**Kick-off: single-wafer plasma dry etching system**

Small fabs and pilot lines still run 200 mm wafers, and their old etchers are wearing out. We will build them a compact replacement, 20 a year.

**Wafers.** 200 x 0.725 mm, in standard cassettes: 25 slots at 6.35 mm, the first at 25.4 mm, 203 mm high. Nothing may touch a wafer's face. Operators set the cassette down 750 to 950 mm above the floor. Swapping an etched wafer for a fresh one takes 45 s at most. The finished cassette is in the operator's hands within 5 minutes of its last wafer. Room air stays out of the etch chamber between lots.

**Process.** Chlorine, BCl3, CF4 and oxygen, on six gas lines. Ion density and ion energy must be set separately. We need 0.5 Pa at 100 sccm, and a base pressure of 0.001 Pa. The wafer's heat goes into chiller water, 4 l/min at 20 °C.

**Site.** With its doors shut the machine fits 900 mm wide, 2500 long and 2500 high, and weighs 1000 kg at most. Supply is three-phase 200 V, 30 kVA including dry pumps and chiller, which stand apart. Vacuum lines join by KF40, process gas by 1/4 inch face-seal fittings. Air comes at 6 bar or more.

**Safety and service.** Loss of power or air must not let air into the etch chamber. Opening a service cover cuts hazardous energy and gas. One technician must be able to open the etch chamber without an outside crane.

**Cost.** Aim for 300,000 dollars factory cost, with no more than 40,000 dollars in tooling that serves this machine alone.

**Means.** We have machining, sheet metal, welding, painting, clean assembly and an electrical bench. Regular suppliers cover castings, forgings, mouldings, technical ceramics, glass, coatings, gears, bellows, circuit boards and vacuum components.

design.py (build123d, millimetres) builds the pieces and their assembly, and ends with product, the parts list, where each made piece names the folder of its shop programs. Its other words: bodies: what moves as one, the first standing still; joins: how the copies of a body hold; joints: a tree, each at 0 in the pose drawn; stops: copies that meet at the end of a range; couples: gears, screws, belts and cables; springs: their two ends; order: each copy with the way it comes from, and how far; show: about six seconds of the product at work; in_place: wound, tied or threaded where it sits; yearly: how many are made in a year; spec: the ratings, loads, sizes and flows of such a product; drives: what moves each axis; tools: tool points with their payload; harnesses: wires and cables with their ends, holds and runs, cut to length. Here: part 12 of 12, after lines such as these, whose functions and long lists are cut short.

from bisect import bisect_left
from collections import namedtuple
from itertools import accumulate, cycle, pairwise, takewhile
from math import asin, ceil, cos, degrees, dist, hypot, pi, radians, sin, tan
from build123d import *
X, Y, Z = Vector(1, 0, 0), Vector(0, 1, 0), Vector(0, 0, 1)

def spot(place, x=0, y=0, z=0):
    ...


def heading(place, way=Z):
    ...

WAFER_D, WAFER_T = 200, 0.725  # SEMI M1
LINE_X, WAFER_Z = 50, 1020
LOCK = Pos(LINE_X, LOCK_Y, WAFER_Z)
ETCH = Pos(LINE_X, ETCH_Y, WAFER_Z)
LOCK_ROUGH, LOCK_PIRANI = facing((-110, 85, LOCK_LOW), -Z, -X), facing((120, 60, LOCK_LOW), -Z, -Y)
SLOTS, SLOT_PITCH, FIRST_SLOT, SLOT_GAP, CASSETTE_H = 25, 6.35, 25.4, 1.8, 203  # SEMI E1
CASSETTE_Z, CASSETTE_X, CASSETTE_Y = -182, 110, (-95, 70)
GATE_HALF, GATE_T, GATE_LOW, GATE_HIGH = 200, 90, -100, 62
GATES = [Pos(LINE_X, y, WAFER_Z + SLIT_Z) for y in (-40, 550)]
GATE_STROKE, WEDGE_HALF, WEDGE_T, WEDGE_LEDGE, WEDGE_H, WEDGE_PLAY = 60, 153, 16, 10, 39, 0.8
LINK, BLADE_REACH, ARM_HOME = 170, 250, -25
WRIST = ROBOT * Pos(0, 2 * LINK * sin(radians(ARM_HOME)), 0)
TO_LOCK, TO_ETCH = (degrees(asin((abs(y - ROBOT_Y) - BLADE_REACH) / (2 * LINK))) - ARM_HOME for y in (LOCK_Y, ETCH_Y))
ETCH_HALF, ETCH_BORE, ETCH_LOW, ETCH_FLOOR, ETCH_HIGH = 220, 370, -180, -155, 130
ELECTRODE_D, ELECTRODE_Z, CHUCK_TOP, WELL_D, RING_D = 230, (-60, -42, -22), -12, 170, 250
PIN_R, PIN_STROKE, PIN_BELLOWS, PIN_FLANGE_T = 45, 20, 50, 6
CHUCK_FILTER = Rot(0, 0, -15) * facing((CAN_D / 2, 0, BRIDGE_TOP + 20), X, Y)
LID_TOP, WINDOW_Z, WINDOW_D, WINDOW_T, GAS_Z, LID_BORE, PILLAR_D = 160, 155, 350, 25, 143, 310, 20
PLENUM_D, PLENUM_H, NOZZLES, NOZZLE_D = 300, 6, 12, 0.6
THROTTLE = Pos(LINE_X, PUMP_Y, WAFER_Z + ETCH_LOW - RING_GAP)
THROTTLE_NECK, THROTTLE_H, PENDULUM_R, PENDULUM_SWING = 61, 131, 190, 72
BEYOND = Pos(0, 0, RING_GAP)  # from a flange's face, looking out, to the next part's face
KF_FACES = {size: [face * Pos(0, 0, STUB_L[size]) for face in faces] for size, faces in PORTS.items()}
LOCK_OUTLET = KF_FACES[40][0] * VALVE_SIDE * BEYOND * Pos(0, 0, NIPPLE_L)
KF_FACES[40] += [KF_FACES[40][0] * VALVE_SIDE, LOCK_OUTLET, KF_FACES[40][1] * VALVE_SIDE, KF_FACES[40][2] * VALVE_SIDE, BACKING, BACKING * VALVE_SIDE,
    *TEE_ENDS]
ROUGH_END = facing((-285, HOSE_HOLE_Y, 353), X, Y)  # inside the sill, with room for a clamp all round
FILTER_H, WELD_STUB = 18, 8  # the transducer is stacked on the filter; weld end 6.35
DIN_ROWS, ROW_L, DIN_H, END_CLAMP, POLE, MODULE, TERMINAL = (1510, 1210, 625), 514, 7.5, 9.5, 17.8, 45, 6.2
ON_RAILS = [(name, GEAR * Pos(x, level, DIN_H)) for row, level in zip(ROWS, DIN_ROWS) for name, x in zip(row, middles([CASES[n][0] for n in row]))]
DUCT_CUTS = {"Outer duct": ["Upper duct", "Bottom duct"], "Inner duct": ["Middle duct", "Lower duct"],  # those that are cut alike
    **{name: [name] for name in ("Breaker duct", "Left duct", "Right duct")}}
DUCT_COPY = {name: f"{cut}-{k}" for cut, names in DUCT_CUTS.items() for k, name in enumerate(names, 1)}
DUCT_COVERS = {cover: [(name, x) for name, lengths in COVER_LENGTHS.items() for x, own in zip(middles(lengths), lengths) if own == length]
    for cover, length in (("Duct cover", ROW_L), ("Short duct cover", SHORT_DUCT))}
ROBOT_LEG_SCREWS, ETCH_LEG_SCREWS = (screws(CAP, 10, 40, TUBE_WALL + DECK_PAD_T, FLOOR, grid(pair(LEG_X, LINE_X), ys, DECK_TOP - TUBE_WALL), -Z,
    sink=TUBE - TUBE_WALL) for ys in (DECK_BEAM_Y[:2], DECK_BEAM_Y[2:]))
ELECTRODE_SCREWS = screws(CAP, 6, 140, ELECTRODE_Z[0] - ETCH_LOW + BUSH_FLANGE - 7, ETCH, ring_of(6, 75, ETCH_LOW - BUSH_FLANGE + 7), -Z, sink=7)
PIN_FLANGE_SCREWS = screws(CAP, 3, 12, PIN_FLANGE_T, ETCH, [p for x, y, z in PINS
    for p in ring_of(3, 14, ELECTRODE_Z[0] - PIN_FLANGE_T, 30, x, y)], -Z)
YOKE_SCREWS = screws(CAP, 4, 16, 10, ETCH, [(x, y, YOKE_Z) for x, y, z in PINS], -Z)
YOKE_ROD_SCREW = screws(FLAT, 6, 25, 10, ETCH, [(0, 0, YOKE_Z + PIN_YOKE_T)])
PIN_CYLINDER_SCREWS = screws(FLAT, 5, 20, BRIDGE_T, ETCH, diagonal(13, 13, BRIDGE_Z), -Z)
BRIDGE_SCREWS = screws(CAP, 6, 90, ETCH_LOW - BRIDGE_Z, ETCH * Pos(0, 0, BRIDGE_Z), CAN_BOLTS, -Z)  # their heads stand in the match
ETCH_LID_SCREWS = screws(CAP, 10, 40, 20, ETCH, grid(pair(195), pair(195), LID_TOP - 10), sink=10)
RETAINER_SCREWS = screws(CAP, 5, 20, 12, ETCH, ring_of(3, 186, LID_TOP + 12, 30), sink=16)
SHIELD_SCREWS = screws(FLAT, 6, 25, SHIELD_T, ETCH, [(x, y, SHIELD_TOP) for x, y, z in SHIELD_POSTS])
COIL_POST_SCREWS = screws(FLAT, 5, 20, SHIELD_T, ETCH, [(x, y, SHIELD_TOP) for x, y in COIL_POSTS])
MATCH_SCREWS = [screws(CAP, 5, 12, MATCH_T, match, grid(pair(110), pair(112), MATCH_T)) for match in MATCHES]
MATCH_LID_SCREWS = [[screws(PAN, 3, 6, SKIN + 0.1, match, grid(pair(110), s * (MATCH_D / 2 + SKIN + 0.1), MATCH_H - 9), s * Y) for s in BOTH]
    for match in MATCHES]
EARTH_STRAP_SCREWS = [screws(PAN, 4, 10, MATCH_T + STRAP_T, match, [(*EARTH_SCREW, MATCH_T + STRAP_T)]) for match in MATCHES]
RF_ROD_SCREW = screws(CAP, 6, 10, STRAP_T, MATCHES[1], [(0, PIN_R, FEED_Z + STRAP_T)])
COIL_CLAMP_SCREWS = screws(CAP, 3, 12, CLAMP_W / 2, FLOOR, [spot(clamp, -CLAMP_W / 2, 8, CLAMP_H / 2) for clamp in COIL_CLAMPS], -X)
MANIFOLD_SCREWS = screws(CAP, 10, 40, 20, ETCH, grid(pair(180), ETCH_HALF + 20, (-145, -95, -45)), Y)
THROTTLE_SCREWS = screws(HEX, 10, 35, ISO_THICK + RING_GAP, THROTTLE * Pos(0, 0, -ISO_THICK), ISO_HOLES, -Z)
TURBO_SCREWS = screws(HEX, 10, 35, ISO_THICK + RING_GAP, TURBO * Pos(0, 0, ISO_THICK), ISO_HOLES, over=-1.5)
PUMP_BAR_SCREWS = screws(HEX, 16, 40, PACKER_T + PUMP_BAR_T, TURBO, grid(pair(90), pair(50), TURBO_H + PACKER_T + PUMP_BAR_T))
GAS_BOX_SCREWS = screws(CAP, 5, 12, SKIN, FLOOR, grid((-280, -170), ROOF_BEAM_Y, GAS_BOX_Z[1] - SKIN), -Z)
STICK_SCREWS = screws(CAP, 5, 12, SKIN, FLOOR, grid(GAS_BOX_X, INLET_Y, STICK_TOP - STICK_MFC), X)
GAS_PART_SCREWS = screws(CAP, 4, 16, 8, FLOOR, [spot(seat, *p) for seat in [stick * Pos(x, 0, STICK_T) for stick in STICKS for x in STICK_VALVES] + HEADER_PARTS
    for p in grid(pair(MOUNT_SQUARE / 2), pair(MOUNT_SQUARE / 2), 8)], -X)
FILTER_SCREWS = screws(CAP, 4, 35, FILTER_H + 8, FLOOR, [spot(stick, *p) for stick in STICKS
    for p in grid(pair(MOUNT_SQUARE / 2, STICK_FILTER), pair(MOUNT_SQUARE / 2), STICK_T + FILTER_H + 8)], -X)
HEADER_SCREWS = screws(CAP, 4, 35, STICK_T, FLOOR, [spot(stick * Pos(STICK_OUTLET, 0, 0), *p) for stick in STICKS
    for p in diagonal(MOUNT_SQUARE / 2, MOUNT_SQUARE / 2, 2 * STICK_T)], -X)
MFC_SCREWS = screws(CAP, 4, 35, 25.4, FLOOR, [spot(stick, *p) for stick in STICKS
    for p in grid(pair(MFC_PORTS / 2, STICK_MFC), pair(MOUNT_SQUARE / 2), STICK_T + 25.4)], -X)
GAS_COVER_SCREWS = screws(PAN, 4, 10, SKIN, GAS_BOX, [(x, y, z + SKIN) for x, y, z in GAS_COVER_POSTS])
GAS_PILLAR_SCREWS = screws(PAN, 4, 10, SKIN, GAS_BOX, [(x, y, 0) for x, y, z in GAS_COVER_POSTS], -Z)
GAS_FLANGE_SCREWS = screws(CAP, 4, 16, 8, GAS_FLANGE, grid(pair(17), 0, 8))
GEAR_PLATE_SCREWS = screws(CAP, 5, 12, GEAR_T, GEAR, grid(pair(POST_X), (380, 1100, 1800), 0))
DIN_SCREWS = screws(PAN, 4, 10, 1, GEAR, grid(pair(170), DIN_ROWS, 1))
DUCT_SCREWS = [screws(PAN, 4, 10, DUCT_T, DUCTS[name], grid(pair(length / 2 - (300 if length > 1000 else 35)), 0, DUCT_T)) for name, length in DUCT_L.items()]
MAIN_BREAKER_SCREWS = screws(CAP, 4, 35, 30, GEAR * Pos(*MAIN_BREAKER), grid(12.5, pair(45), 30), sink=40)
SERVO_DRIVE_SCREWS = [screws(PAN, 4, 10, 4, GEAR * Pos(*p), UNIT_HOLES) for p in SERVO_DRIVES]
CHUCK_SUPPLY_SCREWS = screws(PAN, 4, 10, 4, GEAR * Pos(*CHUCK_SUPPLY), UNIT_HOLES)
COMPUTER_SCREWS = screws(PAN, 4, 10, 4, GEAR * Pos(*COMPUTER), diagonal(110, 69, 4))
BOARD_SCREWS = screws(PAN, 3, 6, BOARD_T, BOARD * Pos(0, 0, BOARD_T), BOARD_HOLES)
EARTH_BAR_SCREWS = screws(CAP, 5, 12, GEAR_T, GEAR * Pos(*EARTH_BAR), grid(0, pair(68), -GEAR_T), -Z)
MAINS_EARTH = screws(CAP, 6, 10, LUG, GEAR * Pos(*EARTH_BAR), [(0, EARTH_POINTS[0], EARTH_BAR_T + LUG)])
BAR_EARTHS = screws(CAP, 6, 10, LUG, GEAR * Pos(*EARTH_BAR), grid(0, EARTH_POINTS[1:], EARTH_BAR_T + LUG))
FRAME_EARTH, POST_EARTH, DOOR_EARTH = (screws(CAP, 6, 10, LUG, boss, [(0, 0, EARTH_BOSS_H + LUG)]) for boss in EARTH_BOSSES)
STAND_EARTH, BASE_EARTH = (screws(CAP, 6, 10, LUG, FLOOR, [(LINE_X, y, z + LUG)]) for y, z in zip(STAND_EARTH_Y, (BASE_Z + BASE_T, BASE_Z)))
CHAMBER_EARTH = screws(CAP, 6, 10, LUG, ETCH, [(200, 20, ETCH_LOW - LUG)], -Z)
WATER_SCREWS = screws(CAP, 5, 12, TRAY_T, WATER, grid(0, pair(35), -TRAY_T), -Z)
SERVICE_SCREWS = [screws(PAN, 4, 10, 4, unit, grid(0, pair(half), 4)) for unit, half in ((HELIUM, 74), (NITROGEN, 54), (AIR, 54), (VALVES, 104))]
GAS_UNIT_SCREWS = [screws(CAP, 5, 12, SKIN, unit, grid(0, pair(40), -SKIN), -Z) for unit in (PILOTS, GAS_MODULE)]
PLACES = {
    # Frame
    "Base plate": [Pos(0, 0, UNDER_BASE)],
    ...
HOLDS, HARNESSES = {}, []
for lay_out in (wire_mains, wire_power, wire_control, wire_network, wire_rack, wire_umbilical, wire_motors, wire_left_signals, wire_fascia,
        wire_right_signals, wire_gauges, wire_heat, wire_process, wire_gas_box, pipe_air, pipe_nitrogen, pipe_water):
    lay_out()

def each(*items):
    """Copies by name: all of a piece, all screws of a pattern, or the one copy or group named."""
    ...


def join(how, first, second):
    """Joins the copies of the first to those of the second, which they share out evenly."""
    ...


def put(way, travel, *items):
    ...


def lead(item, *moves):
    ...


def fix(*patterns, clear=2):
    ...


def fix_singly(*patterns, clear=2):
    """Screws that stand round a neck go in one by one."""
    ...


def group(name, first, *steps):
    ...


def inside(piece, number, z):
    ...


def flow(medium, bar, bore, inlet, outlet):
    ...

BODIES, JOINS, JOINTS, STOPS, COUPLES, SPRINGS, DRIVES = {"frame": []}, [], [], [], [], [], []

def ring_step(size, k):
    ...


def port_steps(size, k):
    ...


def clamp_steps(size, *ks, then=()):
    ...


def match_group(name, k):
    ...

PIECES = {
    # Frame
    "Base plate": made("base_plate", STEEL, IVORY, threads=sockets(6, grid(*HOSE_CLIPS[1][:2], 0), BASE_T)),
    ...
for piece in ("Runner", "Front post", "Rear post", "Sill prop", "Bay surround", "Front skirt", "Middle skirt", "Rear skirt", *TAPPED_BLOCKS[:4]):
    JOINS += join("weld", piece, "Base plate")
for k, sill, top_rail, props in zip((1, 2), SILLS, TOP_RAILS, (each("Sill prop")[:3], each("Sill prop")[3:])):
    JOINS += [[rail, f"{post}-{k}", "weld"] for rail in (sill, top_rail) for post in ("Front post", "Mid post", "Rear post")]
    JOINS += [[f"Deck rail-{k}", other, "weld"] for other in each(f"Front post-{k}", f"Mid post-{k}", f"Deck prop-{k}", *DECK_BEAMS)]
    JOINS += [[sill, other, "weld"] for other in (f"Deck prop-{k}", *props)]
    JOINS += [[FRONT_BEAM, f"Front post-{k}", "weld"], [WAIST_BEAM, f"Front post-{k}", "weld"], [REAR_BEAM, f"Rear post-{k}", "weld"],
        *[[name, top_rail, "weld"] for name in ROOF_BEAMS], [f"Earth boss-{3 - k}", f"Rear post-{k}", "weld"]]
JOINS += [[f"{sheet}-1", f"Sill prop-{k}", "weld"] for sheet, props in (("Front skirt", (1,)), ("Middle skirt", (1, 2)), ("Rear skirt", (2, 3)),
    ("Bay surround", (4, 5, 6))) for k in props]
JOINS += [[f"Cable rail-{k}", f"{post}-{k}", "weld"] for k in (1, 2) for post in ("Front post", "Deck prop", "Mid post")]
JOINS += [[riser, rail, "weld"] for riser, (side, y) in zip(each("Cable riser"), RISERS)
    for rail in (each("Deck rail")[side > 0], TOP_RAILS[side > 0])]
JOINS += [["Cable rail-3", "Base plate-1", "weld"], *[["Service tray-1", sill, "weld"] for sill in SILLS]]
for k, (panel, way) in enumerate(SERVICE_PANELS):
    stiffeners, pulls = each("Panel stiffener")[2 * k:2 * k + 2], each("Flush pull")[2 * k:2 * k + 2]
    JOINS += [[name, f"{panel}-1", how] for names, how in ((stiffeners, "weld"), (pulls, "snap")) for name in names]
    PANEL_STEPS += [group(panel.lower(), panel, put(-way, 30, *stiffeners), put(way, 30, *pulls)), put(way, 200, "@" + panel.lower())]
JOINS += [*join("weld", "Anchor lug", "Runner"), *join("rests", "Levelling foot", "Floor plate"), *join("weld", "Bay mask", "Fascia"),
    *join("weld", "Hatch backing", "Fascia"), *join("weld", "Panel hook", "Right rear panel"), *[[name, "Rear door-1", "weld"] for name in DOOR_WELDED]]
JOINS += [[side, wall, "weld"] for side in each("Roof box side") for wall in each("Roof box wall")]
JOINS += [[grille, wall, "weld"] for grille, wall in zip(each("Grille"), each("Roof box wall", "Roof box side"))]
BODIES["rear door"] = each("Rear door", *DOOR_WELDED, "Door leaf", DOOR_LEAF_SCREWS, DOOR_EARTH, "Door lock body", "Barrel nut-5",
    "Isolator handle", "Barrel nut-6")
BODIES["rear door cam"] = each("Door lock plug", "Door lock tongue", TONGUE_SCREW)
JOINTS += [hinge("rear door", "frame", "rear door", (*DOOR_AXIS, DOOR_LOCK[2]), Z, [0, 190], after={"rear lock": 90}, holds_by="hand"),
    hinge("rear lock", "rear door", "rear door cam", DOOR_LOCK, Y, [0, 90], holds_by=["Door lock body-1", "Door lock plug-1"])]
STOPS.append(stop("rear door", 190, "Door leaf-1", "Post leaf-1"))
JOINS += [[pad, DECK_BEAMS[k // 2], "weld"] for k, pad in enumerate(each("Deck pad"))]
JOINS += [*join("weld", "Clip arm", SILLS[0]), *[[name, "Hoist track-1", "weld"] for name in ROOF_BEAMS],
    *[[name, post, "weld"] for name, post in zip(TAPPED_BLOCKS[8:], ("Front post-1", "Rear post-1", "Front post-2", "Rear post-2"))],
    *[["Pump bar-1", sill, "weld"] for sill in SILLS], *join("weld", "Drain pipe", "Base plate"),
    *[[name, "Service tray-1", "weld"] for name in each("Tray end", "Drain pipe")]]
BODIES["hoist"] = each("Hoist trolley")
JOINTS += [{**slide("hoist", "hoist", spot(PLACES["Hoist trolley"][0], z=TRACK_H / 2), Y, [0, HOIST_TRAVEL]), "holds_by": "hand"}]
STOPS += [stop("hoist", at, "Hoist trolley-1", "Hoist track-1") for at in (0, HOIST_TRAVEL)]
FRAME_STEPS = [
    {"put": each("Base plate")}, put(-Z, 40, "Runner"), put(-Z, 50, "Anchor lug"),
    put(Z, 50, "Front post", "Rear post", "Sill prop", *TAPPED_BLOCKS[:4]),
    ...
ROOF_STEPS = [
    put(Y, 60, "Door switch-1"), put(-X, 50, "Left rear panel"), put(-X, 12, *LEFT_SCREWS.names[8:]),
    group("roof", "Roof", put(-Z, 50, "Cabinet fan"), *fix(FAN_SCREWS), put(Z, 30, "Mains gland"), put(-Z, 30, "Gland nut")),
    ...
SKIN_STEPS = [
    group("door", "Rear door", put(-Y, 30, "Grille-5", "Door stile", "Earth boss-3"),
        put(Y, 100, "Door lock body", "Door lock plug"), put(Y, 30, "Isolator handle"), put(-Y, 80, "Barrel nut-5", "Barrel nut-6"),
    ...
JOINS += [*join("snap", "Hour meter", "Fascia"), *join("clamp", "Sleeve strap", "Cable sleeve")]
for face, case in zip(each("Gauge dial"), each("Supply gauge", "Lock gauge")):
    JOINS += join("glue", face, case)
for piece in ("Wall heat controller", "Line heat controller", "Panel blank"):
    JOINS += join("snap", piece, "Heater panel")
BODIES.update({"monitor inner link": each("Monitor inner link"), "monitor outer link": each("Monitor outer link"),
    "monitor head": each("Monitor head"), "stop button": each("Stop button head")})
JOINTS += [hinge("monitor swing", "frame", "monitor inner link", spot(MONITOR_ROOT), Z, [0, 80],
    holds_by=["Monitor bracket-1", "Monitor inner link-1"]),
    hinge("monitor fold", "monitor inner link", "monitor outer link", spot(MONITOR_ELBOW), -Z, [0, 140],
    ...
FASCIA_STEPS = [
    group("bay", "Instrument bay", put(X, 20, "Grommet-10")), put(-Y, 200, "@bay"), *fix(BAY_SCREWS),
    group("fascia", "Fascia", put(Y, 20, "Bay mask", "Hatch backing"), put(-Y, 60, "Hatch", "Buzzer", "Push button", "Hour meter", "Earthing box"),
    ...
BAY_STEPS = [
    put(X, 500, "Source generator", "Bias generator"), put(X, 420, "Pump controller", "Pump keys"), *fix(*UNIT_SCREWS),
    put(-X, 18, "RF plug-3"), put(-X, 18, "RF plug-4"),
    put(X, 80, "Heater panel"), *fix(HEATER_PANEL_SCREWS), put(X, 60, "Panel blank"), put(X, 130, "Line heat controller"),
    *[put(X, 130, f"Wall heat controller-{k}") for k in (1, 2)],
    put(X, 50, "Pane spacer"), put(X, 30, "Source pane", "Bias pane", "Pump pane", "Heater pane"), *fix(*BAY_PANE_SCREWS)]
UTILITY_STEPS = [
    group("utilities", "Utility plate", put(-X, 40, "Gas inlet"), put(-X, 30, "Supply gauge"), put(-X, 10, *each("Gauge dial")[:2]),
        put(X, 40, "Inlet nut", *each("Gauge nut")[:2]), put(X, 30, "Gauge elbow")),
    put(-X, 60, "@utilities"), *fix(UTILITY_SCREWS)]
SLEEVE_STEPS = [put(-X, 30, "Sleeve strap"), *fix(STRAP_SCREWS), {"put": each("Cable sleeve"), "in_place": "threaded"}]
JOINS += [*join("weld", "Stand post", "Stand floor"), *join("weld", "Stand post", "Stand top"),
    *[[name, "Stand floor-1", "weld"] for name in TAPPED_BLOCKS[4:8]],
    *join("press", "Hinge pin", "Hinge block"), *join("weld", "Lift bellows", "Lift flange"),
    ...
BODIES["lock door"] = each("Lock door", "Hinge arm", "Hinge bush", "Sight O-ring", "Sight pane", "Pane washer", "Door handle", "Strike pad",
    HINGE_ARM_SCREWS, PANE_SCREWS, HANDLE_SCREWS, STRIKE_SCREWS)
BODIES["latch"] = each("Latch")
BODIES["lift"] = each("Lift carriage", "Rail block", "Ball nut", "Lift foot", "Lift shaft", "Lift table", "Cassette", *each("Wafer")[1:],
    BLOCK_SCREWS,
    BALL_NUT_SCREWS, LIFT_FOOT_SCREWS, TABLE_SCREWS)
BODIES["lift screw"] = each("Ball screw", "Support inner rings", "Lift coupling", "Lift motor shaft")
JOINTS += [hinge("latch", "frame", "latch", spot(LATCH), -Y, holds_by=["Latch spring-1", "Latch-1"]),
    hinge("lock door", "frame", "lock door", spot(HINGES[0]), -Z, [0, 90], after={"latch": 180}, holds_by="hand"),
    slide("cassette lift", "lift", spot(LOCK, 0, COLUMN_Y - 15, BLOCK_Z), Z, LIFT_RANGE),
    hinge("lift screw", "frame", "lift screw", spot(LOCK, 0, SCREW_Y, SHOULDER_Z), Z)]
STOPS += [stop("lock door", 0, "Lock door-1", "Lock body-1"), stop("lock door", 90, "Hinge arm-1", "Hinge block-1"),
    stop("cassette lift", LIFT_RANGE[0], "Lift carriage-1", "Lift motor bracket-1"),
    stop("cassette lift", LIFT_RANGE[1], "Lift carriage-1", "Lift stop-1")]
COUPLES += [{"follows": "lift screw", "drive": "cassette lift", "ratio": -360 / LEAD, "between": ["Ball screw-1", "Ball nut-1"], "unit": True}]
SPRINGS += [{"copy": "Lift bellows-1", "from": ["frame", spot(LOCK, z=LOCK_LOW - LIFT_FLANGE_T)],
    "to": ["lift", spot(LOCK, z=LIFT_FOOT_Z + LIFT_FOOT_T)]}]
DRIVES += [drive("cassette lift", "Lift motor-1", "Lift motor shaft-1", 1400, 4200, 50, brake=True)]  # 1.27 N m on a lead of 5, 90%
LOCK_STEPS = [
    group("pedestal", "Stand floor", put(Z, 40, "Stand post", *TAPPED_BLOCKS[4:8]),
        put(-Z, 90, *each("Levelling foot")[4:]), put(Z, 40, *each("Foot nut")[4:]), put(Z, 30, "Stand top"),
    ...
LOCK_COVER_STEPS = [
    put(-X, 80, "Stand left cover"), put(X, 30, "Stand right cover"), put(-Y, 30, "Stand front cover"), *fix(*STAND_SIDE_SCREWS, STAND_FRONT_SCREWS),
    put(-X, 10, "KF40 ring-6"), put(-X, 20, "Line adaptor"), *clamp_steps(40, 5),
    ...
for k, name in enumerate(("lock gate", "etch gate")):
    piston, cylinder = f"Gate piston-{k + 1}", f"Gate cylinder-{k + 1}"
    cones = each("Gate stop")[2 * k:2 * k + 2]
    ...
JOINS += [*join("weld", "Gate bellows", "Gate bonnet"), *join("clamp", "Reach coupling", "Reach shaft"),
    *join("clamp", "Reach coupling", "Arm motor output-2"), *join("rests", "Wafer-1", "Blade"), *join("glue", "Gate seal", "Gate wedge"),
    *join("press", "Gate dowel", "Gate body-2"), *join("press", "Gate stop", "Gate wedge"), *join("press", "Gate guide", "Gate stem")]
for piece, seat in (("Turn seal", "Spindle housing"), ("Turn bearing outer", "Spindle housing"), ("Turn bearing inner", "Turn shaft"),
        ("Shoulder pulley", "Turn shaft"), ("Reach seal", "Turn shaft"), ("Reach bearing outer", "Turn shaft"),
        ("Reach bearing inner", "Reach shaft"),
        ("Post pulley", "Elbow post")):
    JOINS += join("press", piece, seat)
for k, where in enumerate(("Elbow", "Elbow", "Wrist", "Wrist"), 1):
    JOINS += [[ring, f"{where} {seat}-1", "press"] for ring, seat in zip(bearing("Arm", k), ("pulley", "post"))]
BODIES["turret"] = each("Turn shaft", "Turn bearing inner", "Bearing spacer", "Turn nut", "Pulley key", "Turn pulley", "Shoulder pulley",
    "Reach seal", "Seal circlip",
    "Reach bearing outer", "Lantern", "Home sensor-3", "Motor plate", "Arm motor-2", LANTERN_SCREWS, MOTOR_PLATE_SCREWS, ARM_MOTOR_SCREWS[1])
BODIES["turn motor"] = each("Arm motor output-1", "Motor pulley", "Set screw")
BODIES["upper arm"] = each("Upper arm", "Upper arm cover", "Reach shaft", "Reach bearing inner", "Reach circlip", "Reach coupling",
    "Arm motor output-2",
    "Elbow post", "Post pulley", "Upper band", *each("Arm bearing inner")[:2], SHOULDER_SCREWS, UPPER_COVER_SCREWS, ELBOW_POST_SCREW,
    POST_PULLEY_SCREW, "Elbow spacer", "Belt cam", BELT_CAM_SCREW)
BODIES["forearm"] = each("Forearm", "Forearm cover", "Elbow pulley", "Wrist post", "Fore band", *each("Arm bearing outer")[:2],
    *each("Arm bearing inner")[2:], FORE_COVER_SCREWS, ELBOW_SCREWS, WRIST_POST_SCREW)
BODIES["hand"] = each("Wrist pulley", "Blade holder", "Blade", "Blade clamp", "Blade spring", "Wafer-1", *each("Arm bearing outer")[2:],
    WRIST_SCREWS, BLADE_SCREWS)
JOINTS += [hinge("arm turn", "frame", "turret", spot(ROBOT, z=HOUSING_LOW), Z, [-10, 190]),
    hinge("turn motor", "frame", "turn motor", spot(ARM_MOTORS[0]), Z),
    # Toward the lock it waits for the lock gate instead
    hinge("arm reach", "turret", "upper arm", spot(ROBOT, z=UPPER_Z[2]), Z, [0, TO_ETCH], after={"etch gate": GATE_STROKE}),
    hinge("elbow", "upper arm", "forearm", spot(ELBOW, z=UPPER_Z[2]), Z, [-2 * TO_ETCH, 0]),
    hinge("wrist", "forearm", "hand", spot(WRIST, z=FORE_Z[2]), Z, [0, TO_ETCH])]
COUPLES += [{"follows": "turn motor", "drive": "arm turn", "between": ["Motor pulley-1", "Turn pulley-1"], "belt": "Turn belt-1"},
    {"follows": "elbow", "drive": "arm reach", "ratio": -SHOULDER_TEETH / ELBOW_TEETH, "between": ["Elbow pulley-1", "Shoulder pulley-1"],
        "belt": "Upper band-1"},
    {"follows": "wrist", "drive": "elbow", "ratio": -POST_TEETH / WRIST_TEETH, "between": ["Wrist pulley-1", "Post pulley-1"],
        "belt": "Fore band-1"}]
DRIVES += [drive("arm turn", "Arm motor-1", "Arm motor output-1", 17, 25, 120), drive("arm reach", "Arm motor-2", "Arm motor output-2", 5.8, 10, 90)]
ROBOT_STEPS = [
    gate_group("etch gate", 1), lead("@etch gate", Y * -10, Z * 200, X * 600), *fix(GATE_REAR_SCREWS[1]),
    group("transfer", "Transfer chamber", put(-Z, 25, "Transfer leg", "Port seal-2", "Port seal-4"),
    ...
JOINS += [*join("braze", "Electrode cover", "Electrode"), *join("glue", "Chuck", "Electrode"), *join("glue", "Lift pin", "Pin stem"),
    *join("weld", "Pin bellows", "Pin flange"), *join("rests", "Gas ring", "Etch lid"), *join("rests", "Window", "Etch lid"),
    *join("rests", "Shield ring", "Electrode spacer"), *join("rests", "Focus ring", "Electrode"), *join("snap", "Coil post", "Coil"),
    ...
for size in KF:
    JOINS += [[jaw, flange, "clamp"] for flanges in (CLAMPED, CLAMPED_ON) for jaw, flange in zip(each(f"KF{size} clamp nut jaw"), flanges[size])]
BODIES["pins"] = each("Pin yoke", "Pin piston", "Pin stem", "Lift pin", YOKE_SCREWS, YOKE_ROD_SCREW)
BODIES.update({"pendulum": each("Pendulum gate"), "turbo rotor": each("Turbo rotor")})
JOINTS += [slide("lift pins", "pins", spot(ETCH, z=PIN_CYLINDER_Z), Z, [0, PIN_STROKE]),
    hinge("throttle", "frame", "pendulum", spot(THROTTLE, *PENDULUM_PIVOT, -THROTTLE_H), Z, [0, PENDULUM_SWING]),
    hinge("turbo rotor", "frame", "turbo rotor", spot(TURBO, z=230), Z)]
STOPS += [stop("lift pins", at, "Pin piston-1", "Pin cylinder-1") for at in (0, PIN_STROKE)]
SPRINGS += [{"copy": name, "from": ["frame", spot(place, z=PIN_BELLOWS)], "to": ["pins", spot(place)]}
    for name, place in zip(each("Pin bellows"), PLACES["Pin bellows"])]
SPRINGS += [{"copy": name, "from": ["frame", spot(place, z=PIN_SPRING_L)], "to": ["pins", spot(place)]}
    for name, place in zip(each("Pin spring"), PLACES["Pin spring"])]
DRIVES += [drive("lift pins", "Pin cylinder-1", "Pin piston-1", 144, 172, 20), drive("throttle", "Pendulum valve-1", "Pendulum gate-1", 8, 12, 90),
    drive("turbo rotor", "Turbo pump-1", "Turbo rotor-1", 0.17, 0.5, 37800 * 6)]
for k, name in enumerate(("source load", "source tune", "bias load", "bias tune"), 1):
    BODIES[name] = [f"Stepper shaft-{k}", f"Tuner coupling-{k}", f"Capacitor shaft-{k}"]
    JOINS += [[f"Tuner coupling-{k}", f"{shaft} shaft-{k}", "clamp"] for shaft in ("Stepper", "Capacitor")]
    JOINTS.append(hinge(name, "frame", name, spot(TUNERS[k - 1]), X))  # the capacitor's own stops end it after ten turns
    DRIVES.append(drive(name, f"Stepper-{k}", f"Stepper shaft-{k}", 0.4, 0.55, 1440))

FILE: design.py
ETCH_STEPS = [
    group("etch", "Etch chamber", put(-Z, 20, "Etch leg", "Wall probe", "Wall cut-out"), put(-Z, 150, "Wall heater"),
        put(Z, 320, "Spacer O-ring-1"), put(Z, 320, "Electrode spacer"),
        group("electrode", "Electrode", put(-Z, 20, "Electrode cover"), group("chuck", "Chuck", put(Z, 20, "Chuck film"), put(Z, 20, "Chuck face")),
            put(Z, 20, "@chuck"), put(-Z, 20, "Spacer O-ring-2", *each("Pin O-ring")[:3]),
            put(-Z, 20, *each("Tube fitting")[:3], "RF rod"), group("chuck feed", "Feed sleeve", put(Z, 70, "Chuck contact")), put(-Z, 60, "@chuck feed"),
            *[step for k in (1, 2, 3) for step in (group(f"pin {k}", f"Pin stem-{k}", put(Z, 70, f"Pin bellows-{k}"),
                put(Z, 20, f"Pin flange-{k}"), put(Z, 20, f"Lift pin-{k}")), put(-Z, 60, f"@pin {k}"))],
            *fix(PIN_FLANGE_SCREWS)),
        put(Z, 420, "@electrode"), put(-Z, 240, "Electrode bush"), *fix(ELECTRODE_SCREWS),
        group("pin drive", "Pin yoke", put(-Z, 20, "Pin cylinder", "Pin piston"), *fix(YOKE_ROD_SCREW), put(X, 10, "Pin restrictor"),
            put(Z, 20, "Pin spring"), put(Z, 80, "Spring post")),
        put(-Z, 140, "@pin drive"), *fix(YOKE_SCREWS),
        put(-Z, 110, "Cathode can"), put(heading(CHUCK_FILTER), 30, "Chuck filter"),
        put(-Z, 80, "Bridge plate"), *fix(BRIDGE_SCREWS, PIN_CYLINDER_SCREWS), put(Z, 220, "Shield ring"), put(Z, 180, "Focus ring"),
        put(Z, 200, "Liner", "Lid O-ring"),
        put(Z, 30, "Etch lid"), *fix(ETCH_LID_SCREWS), group("gas ring", "Gas ring", put(-Z, 30, "Plenum O-ring-2"), put(-Z, 20, "Plenum O-ring-1")),
        put(Z, 40, "@gas ring"), put(Z, 40, "Window O-ring"), put(Z, 20, "Window"), put(Z, 40, "Window retainer"),
        *fix(RETAINER_SCREWS), put(Z, 50, "Shield drum", "Shield pillar"),
        group("antenna", "Shield top", put(-Z, 20, "Coil post"), *fix(COIL_POST_SCREWS), put(-Z, 160, "Coil")), put(Z, 150, "@antenna"),
        *fix(SHIELD_SCREWS),
        *[step for k, (name, way) in enumerate((("source match", Z), ("bias match", -Z)))
            for step in (match_group(name, k), put(way, 80, "@" + name), *fix(MATCH_SCREWS[k]),
                *fix(EARTH_STRAP_SCREWS[k], *[RF_ROD_SCREW] * k, clear=130),
                *([] if k else fix_singly(COIL_CLAMP_SCREWS)))],
        put(Z, 110, "Coil union"), put(Y, 20, "Match grommet"), put(-Z, 30, "Match lid-2"), *fix(*MATCH_LID_SCREWS[1]),
        put(Y, 20, "Manifold O-ring"), put(Y, 30, "Pump manifold"), *fix(MANIFOLD_SCREWS), *port_steps(40, 2), *port_steps(16, 2),
        *port_steps(16, 3),
        put(Z, 30, "Angle valve-3", "Pirani gauge-3", "Eye bolt"), put(Y, 30, "Capacitance gauge"), *clamp_steps(40, 2), *clamp_steps(16, 2, 3),
        put(-X, 20, "Port seal-6"), put(-X, 20, "Helium dump valve")),
    lead("@etch", Z * 120, X * 750), *fix(ETCH_LEG_SCREWS), put(X, 200, "RF plug-1"), lead("RF plug-2", X * 20, Z * -200, X * 200),
    {"group": "pump stack", "steps": [{"put": each("Pendulum valve", "Pendulum gate")}, put(-Z, 10, "ISO200 ring-2"),
        put(-Z, 20, "Turbo pump", "Turbo rotor"), *fix_singly(TURBO_SCREWS, clear=100)]},
    put(-Z, 10, "ISO200 ring-1"), lead("@pump stack", Z * -5, Y * 750),
    *[lead(name, Z * -37, X * (110 if place.position.X > LINE_X else -110)) for name, place in zip(THROTTLE_SCREWS.names, THROTTLE_SCREWS.places)],
    put(Y, 750, "Pump packer"), *fix(PUMP_BAR_SCREWS),
    ring_step(40, 8), put(-X, 260, "Angle valve-4"), *clamp_steps(40, 8), ring_step(40, 9), put(Y, 450, "Foreline tee"), *clamp_steps(40, 9),
    ring_step(40, 10), ring_step(40, 11), ring_step(40, 7), put(Z, 20, "Hose clip-1"), put(Z, 20, "Hose clip-2"),
    {"put": each("Bypass hose", "Foreline hose"), "in_place": "threaded"}, *clamp_steps(40, 7, 10, 11)]

# Services
JOINS += [*join("clamp", "Hose clip-1", "Roughing hose"), *join("clamp", "Hose clip-2", "Foreline hose"), *join("clamp", "Coil union", "Coil"),
    *join("glue", "RF detector", "Capacitor wall"), *join("glue", "Leak switch", "Service tray")]
SERVICE_STEPS = [
    group("water", "Water manifold", put(Y, 20, "Hose fitting"), put(Z, 30, *each("Tube fitting")[3:], "Flow switch")), put(Z, 60, "@water"),
    put(Z, 60, "Helium controller", "Nitrogen regulator", "Air regulator", "Valve terminal"), *fix(WATER_SCREWS, *SERVICE_SCREWS),
    put(Y, 30, "Air dump valve"), put(Z, 60, "Leak switch")]

# Gas box and switchgear. Gas lines are orbital welded.
JOINS += [*join("weld", "Exhaust collar", "Gas box"),
    *join("weld", "Inlet tube", "Stick base"),
    *join("weld", "Inlet tube", "Gas inlet"), *join("weld", "Gas line", "Gas header"), *join("weld", "Gas line", "Gas flange"),
    *join("glue", "Line heater", "Gas line")]
RAIL_DEVICES = [f"{name}-{PLACES[name].index(place) + 1}" for name, place in ON_RAILS]
JOINS += [*join("clamp", "End clamp", "DIN rail"), *[[name, "Comb busbar-1", "clamp"] for name in each("Branch breaker", *each("Circuit breaker")[1:])],
    *[[f"{cover}-{k}", DUCT_COPY[name], "snap"] for cover, seats in DUCT_COVERS.items() for k, (name, x) in enumerate(seats, 1)]]
GAS_STEPS = [
    group("gas box", "Gas box", put(Z, 20, "Exhaust collar"),
        group("gas panel", "Gas header", put(X, 20, "Header seal"), put(X, 20, "Stick base"), *fix(HEADER_SCREWS),
            put(Z, 20, "Inlet tube")),
        put(-X, 220, "@gas panel"), *fix(STICK_SCREWS),
        put(-Z, 100, "Gas line"), put(Y, 14, "Port seal-8"), put(Y, 14, "Relief valve-2"), put(X, 20, "Gas flange"), put(X, 20, "Pin O-ring-4"),
        put(-X, 180, "Gas valve", "Gas filter", "Flow controller", "Purge valve", "Gas box pillar"),
        put(-X, 180, "Gas transducer"), *fix(GAS_PILLAR_SCREWS), put(-Z, 20, "Small grommet-3"),
        *fix(GAS_PART_SCREWS, FILTER_SCREWS, MFC_SCREWS, clear=150), put(-X, 180, "Pilot terminal", "Gas module"), *fix(*GAS_UNIT_SCREWS),
        put(Y, 20, "Grommet-6"), put(-Y, 20, "Small grommet-2")),
    lead("@gas box", X * -32, Z * -62, X * -300), *fix(GAS_BOX_SCREWS, GAS_FLANGE_SCREWS), put(Y, 20, "Exhaust switch"), put(-Y, 12, "Gauge nut-3"),
    {"put": each("Line heater"), "in_place": "wound"}, *port_steps(40, 3), put(-X, 20, "Viewport"), *clamp_steps(40, 3)]
GEAR_STEPS = [
    group("switchgear", "Gear plate", put(Y, 20, "DIN rail", "Servo drive", "Chuck supply", "Computer", "Earth bar", "Board standoff",
        *each("Grommet")[7:9]),
        *fix(DIN_SCREWS, *SERVO_DRIVE_SCREWS, CHUCK_SUPPLY_SCREWS, COMPUTER_SCREWS, EARTH_BAR_SCREWS),
        *[put(-X, ROW_L, name) for name in RAIL_DEVICES], put(-Z, 20, "Comb busbar"), put(Y, 20, "Interlock board", *DUCT_CUTS), *fix(BOARD_SCREWS, *DUCT_SCREWS)),
    lead("@switchgear", Y * 12, X * 750), *fix_singly(GEAR_PLATE_SCREWS), put(Y, 320, "Main breaker"), *fix(MAIN_BREAKER_SCREWS)]
CLOSING_STEPS = [
    *fix(MAINS_EARTH, BAR_EARTHS, FRAME_EARTH, CHAMBER_EARTH, STAND_EARTH, POST_EARTH), lead(BASE_EARTH, Z * 270, Y * 20, X * 400),
    *[lead(name, Y * 100, Vector(-place.position.X / 5, 20, 0), Y * 150) for cover in DUCT_COVERS for name, place in zip(each(cover), PLACES[cover])],
    put(Z, 30, "Match lid-1"), *fix(*MATCH_LID_SCREWS[0]), lead("Gas box cover", Z * -120, X * -200), *fix(GAS_COVER_SCREWS)]


FIRST_SLOT_LIFT = WAFER_T / 2 - CASSETTE_Z - FIRST_SLOT
CYCLE = [(0.8, {"throttle": PENDULUM_SWING / 3, "source load": 540, "source tune": -360, "bias load": 360, "bias tune": -540, "monitor swing": 40}),
    (0.4, {"etch gate": GATE_STROKE, "throttle": PENDULUM_SWING}),
    (0.7, {"arm reach": TO_ETCH, "monitor fold": 40}),
    (0.2, {"lift pins": -CHUCK_TOP + 1}),
    (0.2, {"lift pins": 0}),
    (0.6, {"arm reach": 0}),
    (0.8, {"etch gate": 0, "lock gate": GATE_STROKE, "arm turn": 180, "cassette lift": FIRST_SLOT_LIFT}),
    (0.6, {"arm reach": TO_LOCK}),
    (0.6, {"arm reach": 0}),
    (0.4, {"lock gate": 0, "latch": 180}),
    (1.2, {"lock door": 90, "cassette lift": 0})]
product = {
    "name": "Single-wafer plasma dry etcher",
    "yearly": 20,
    "pieces": PIECES,
    "bodies": BODIES,
    "joins": JOINS,
    "joints": JOINTS,
    "stops": STOPS,
    "couples": COUPLES,
    "springs": SPRINGS,
    "drives": DRIVES,
    "harnesses": [harness.entry() for harness in HARNESSES],
    "tools": [{"on": "Blade-1", "at": spot(WRIST, y=BLADE_REACH), "payload_kg": 0.3},
        {"on": "Lift table-1", "at": spot(LOCK, z=CASSETTE_Z), "payload_kg": 3},
        {"on": "Lift pin-1", "at": spot(ETCH, y=PIN_R, z=CHUCK_TOP - 1), "payload_kg": 0.3}],
    "order": [*FRAME_STEPS, *SERVICE_STEPS, *ETCH_STEPS, *ROBOT_STEPS, ring_step(40, 6), {"put": each("Roughing hose"), "in_place": "threaded"},
        *clamp_steps(40, 6, then=[Z * -330]),
        *GAS_STEPS, *UTILITY_STEPS, *GEAR_STEPS, *BAY_STEPS, *FASCIA_STEPS, *LOCK_STEPS, *ROOF_STEPS, *SLEEVE_STEPS,
        *CLOSING_STEPS, *LOCK_COVER_STEPS, *SKIN_STEPS],
    "show": [{"move": {**move, "turbo rotor": 720 * elapsed}, "seconds": seconds}
        for (seconds, move), elapsed in zip(CYCLE, accumulate(seconds for seconds, move in CYCLE))],

    "spec": {"grams": 850000, "volts": 200, "watts": 26500, "wafer": 200, "mbar": 1e-5, "bar": 6, "range_c": [15, 60],
        "meets": ["Cl2", "BCl3", "CF4", "O2 plasma"], "hot": {**dict.fromkeys(each("Wall heater"), 90), "Line heater-1": 45},
        "vacuum": each("Lock body", "Lock door", "Gate body", "Transfer chamber", "Transfer lid", "Etch chamber", "Etch lid", "Window",
            "Pump manifold"),
        "wetted": each("Liner", "Etch lid", "Gas ring", "Window", "Chuck", "Chuck face", "Focus ring", "Shield ring", "Stick base", "Gas header", "Gas line",
            "Inlet tube"),
        "flows": [flow("water", 4, 3.5, inside("Tube fitting", 1, -15), inside("Tube fitting", 2, -15)),
            flow("water", 4, 3.5, inside("Coil union", 1, 12), inside("Coil union", 2, 12)),
            flow("water", 4, 3.5, inside("Hose fitting", 1, 24), inside("Tube fitting", 4, -15)),
            flow("water", 4, 3.5, inside("Tube fitting", 6, -15), inside("Hose fitting", 2, 24)),
            *[flow("water", 4, 3.5, inside("Hose fitting", k, 24), inside("Tube fitting", k + 5, -15)) for k in (3, 4)],
            flow("helium", 0.05, 1, inside("Tube fitting", 3, -15), spot(ETCH, z=CHUCK_TOP - 2)),
            flow("process gas", 1, NOZZLE_D, inside("Gas line", 1, WELD_STUB), spot(ETCH, z=GAS_Z)),
            flow("vacuum", 1, 30, spot(LOCK * LOCK_ROUGH), spot(LOCK_OUTLET * BEYOND, z=18)),
            {**flow("vacuum", 1, 6, spot(ETCH, z=ETCH_HIGH / 2), spot(THROTTLE, x=60, z=5 - THROTTLE_H)),
                "open": {"throttle": PENDULUM_SWING}, "shut": {"throttle": 0}}],
        "mates": [["Roughing nipple-1", "KF40 flange", spot(LOCK_OUTLET), heading(LOCK_OUTLET)],
            ["Roughing hose-1", "KF40 flange", spot(ROUGH_END), -heading(ROUGH_END)],
            ["KF40 stub-3", "KF40 flange", spot(KF_FACES[40][2]), heading(KF_FACES[40][2])],
            ["KF16 stub-4", "KF16 flange", spot(KF_FACES[16][3]), heading(KF_FACES[16][3])],
            ["Chuck face-1", "wafer chuck 200", spot(ETCH, z=CHUCK_TOP), Z],
            ["Focus ring-1", "wafer pocket 200"],
            ["Gate body-2", "slit 200", spot(GATES[1], y=GATE_T / 2), Y],
            ["Gas inlet-1", "face seal 1/4 male"]]},
}
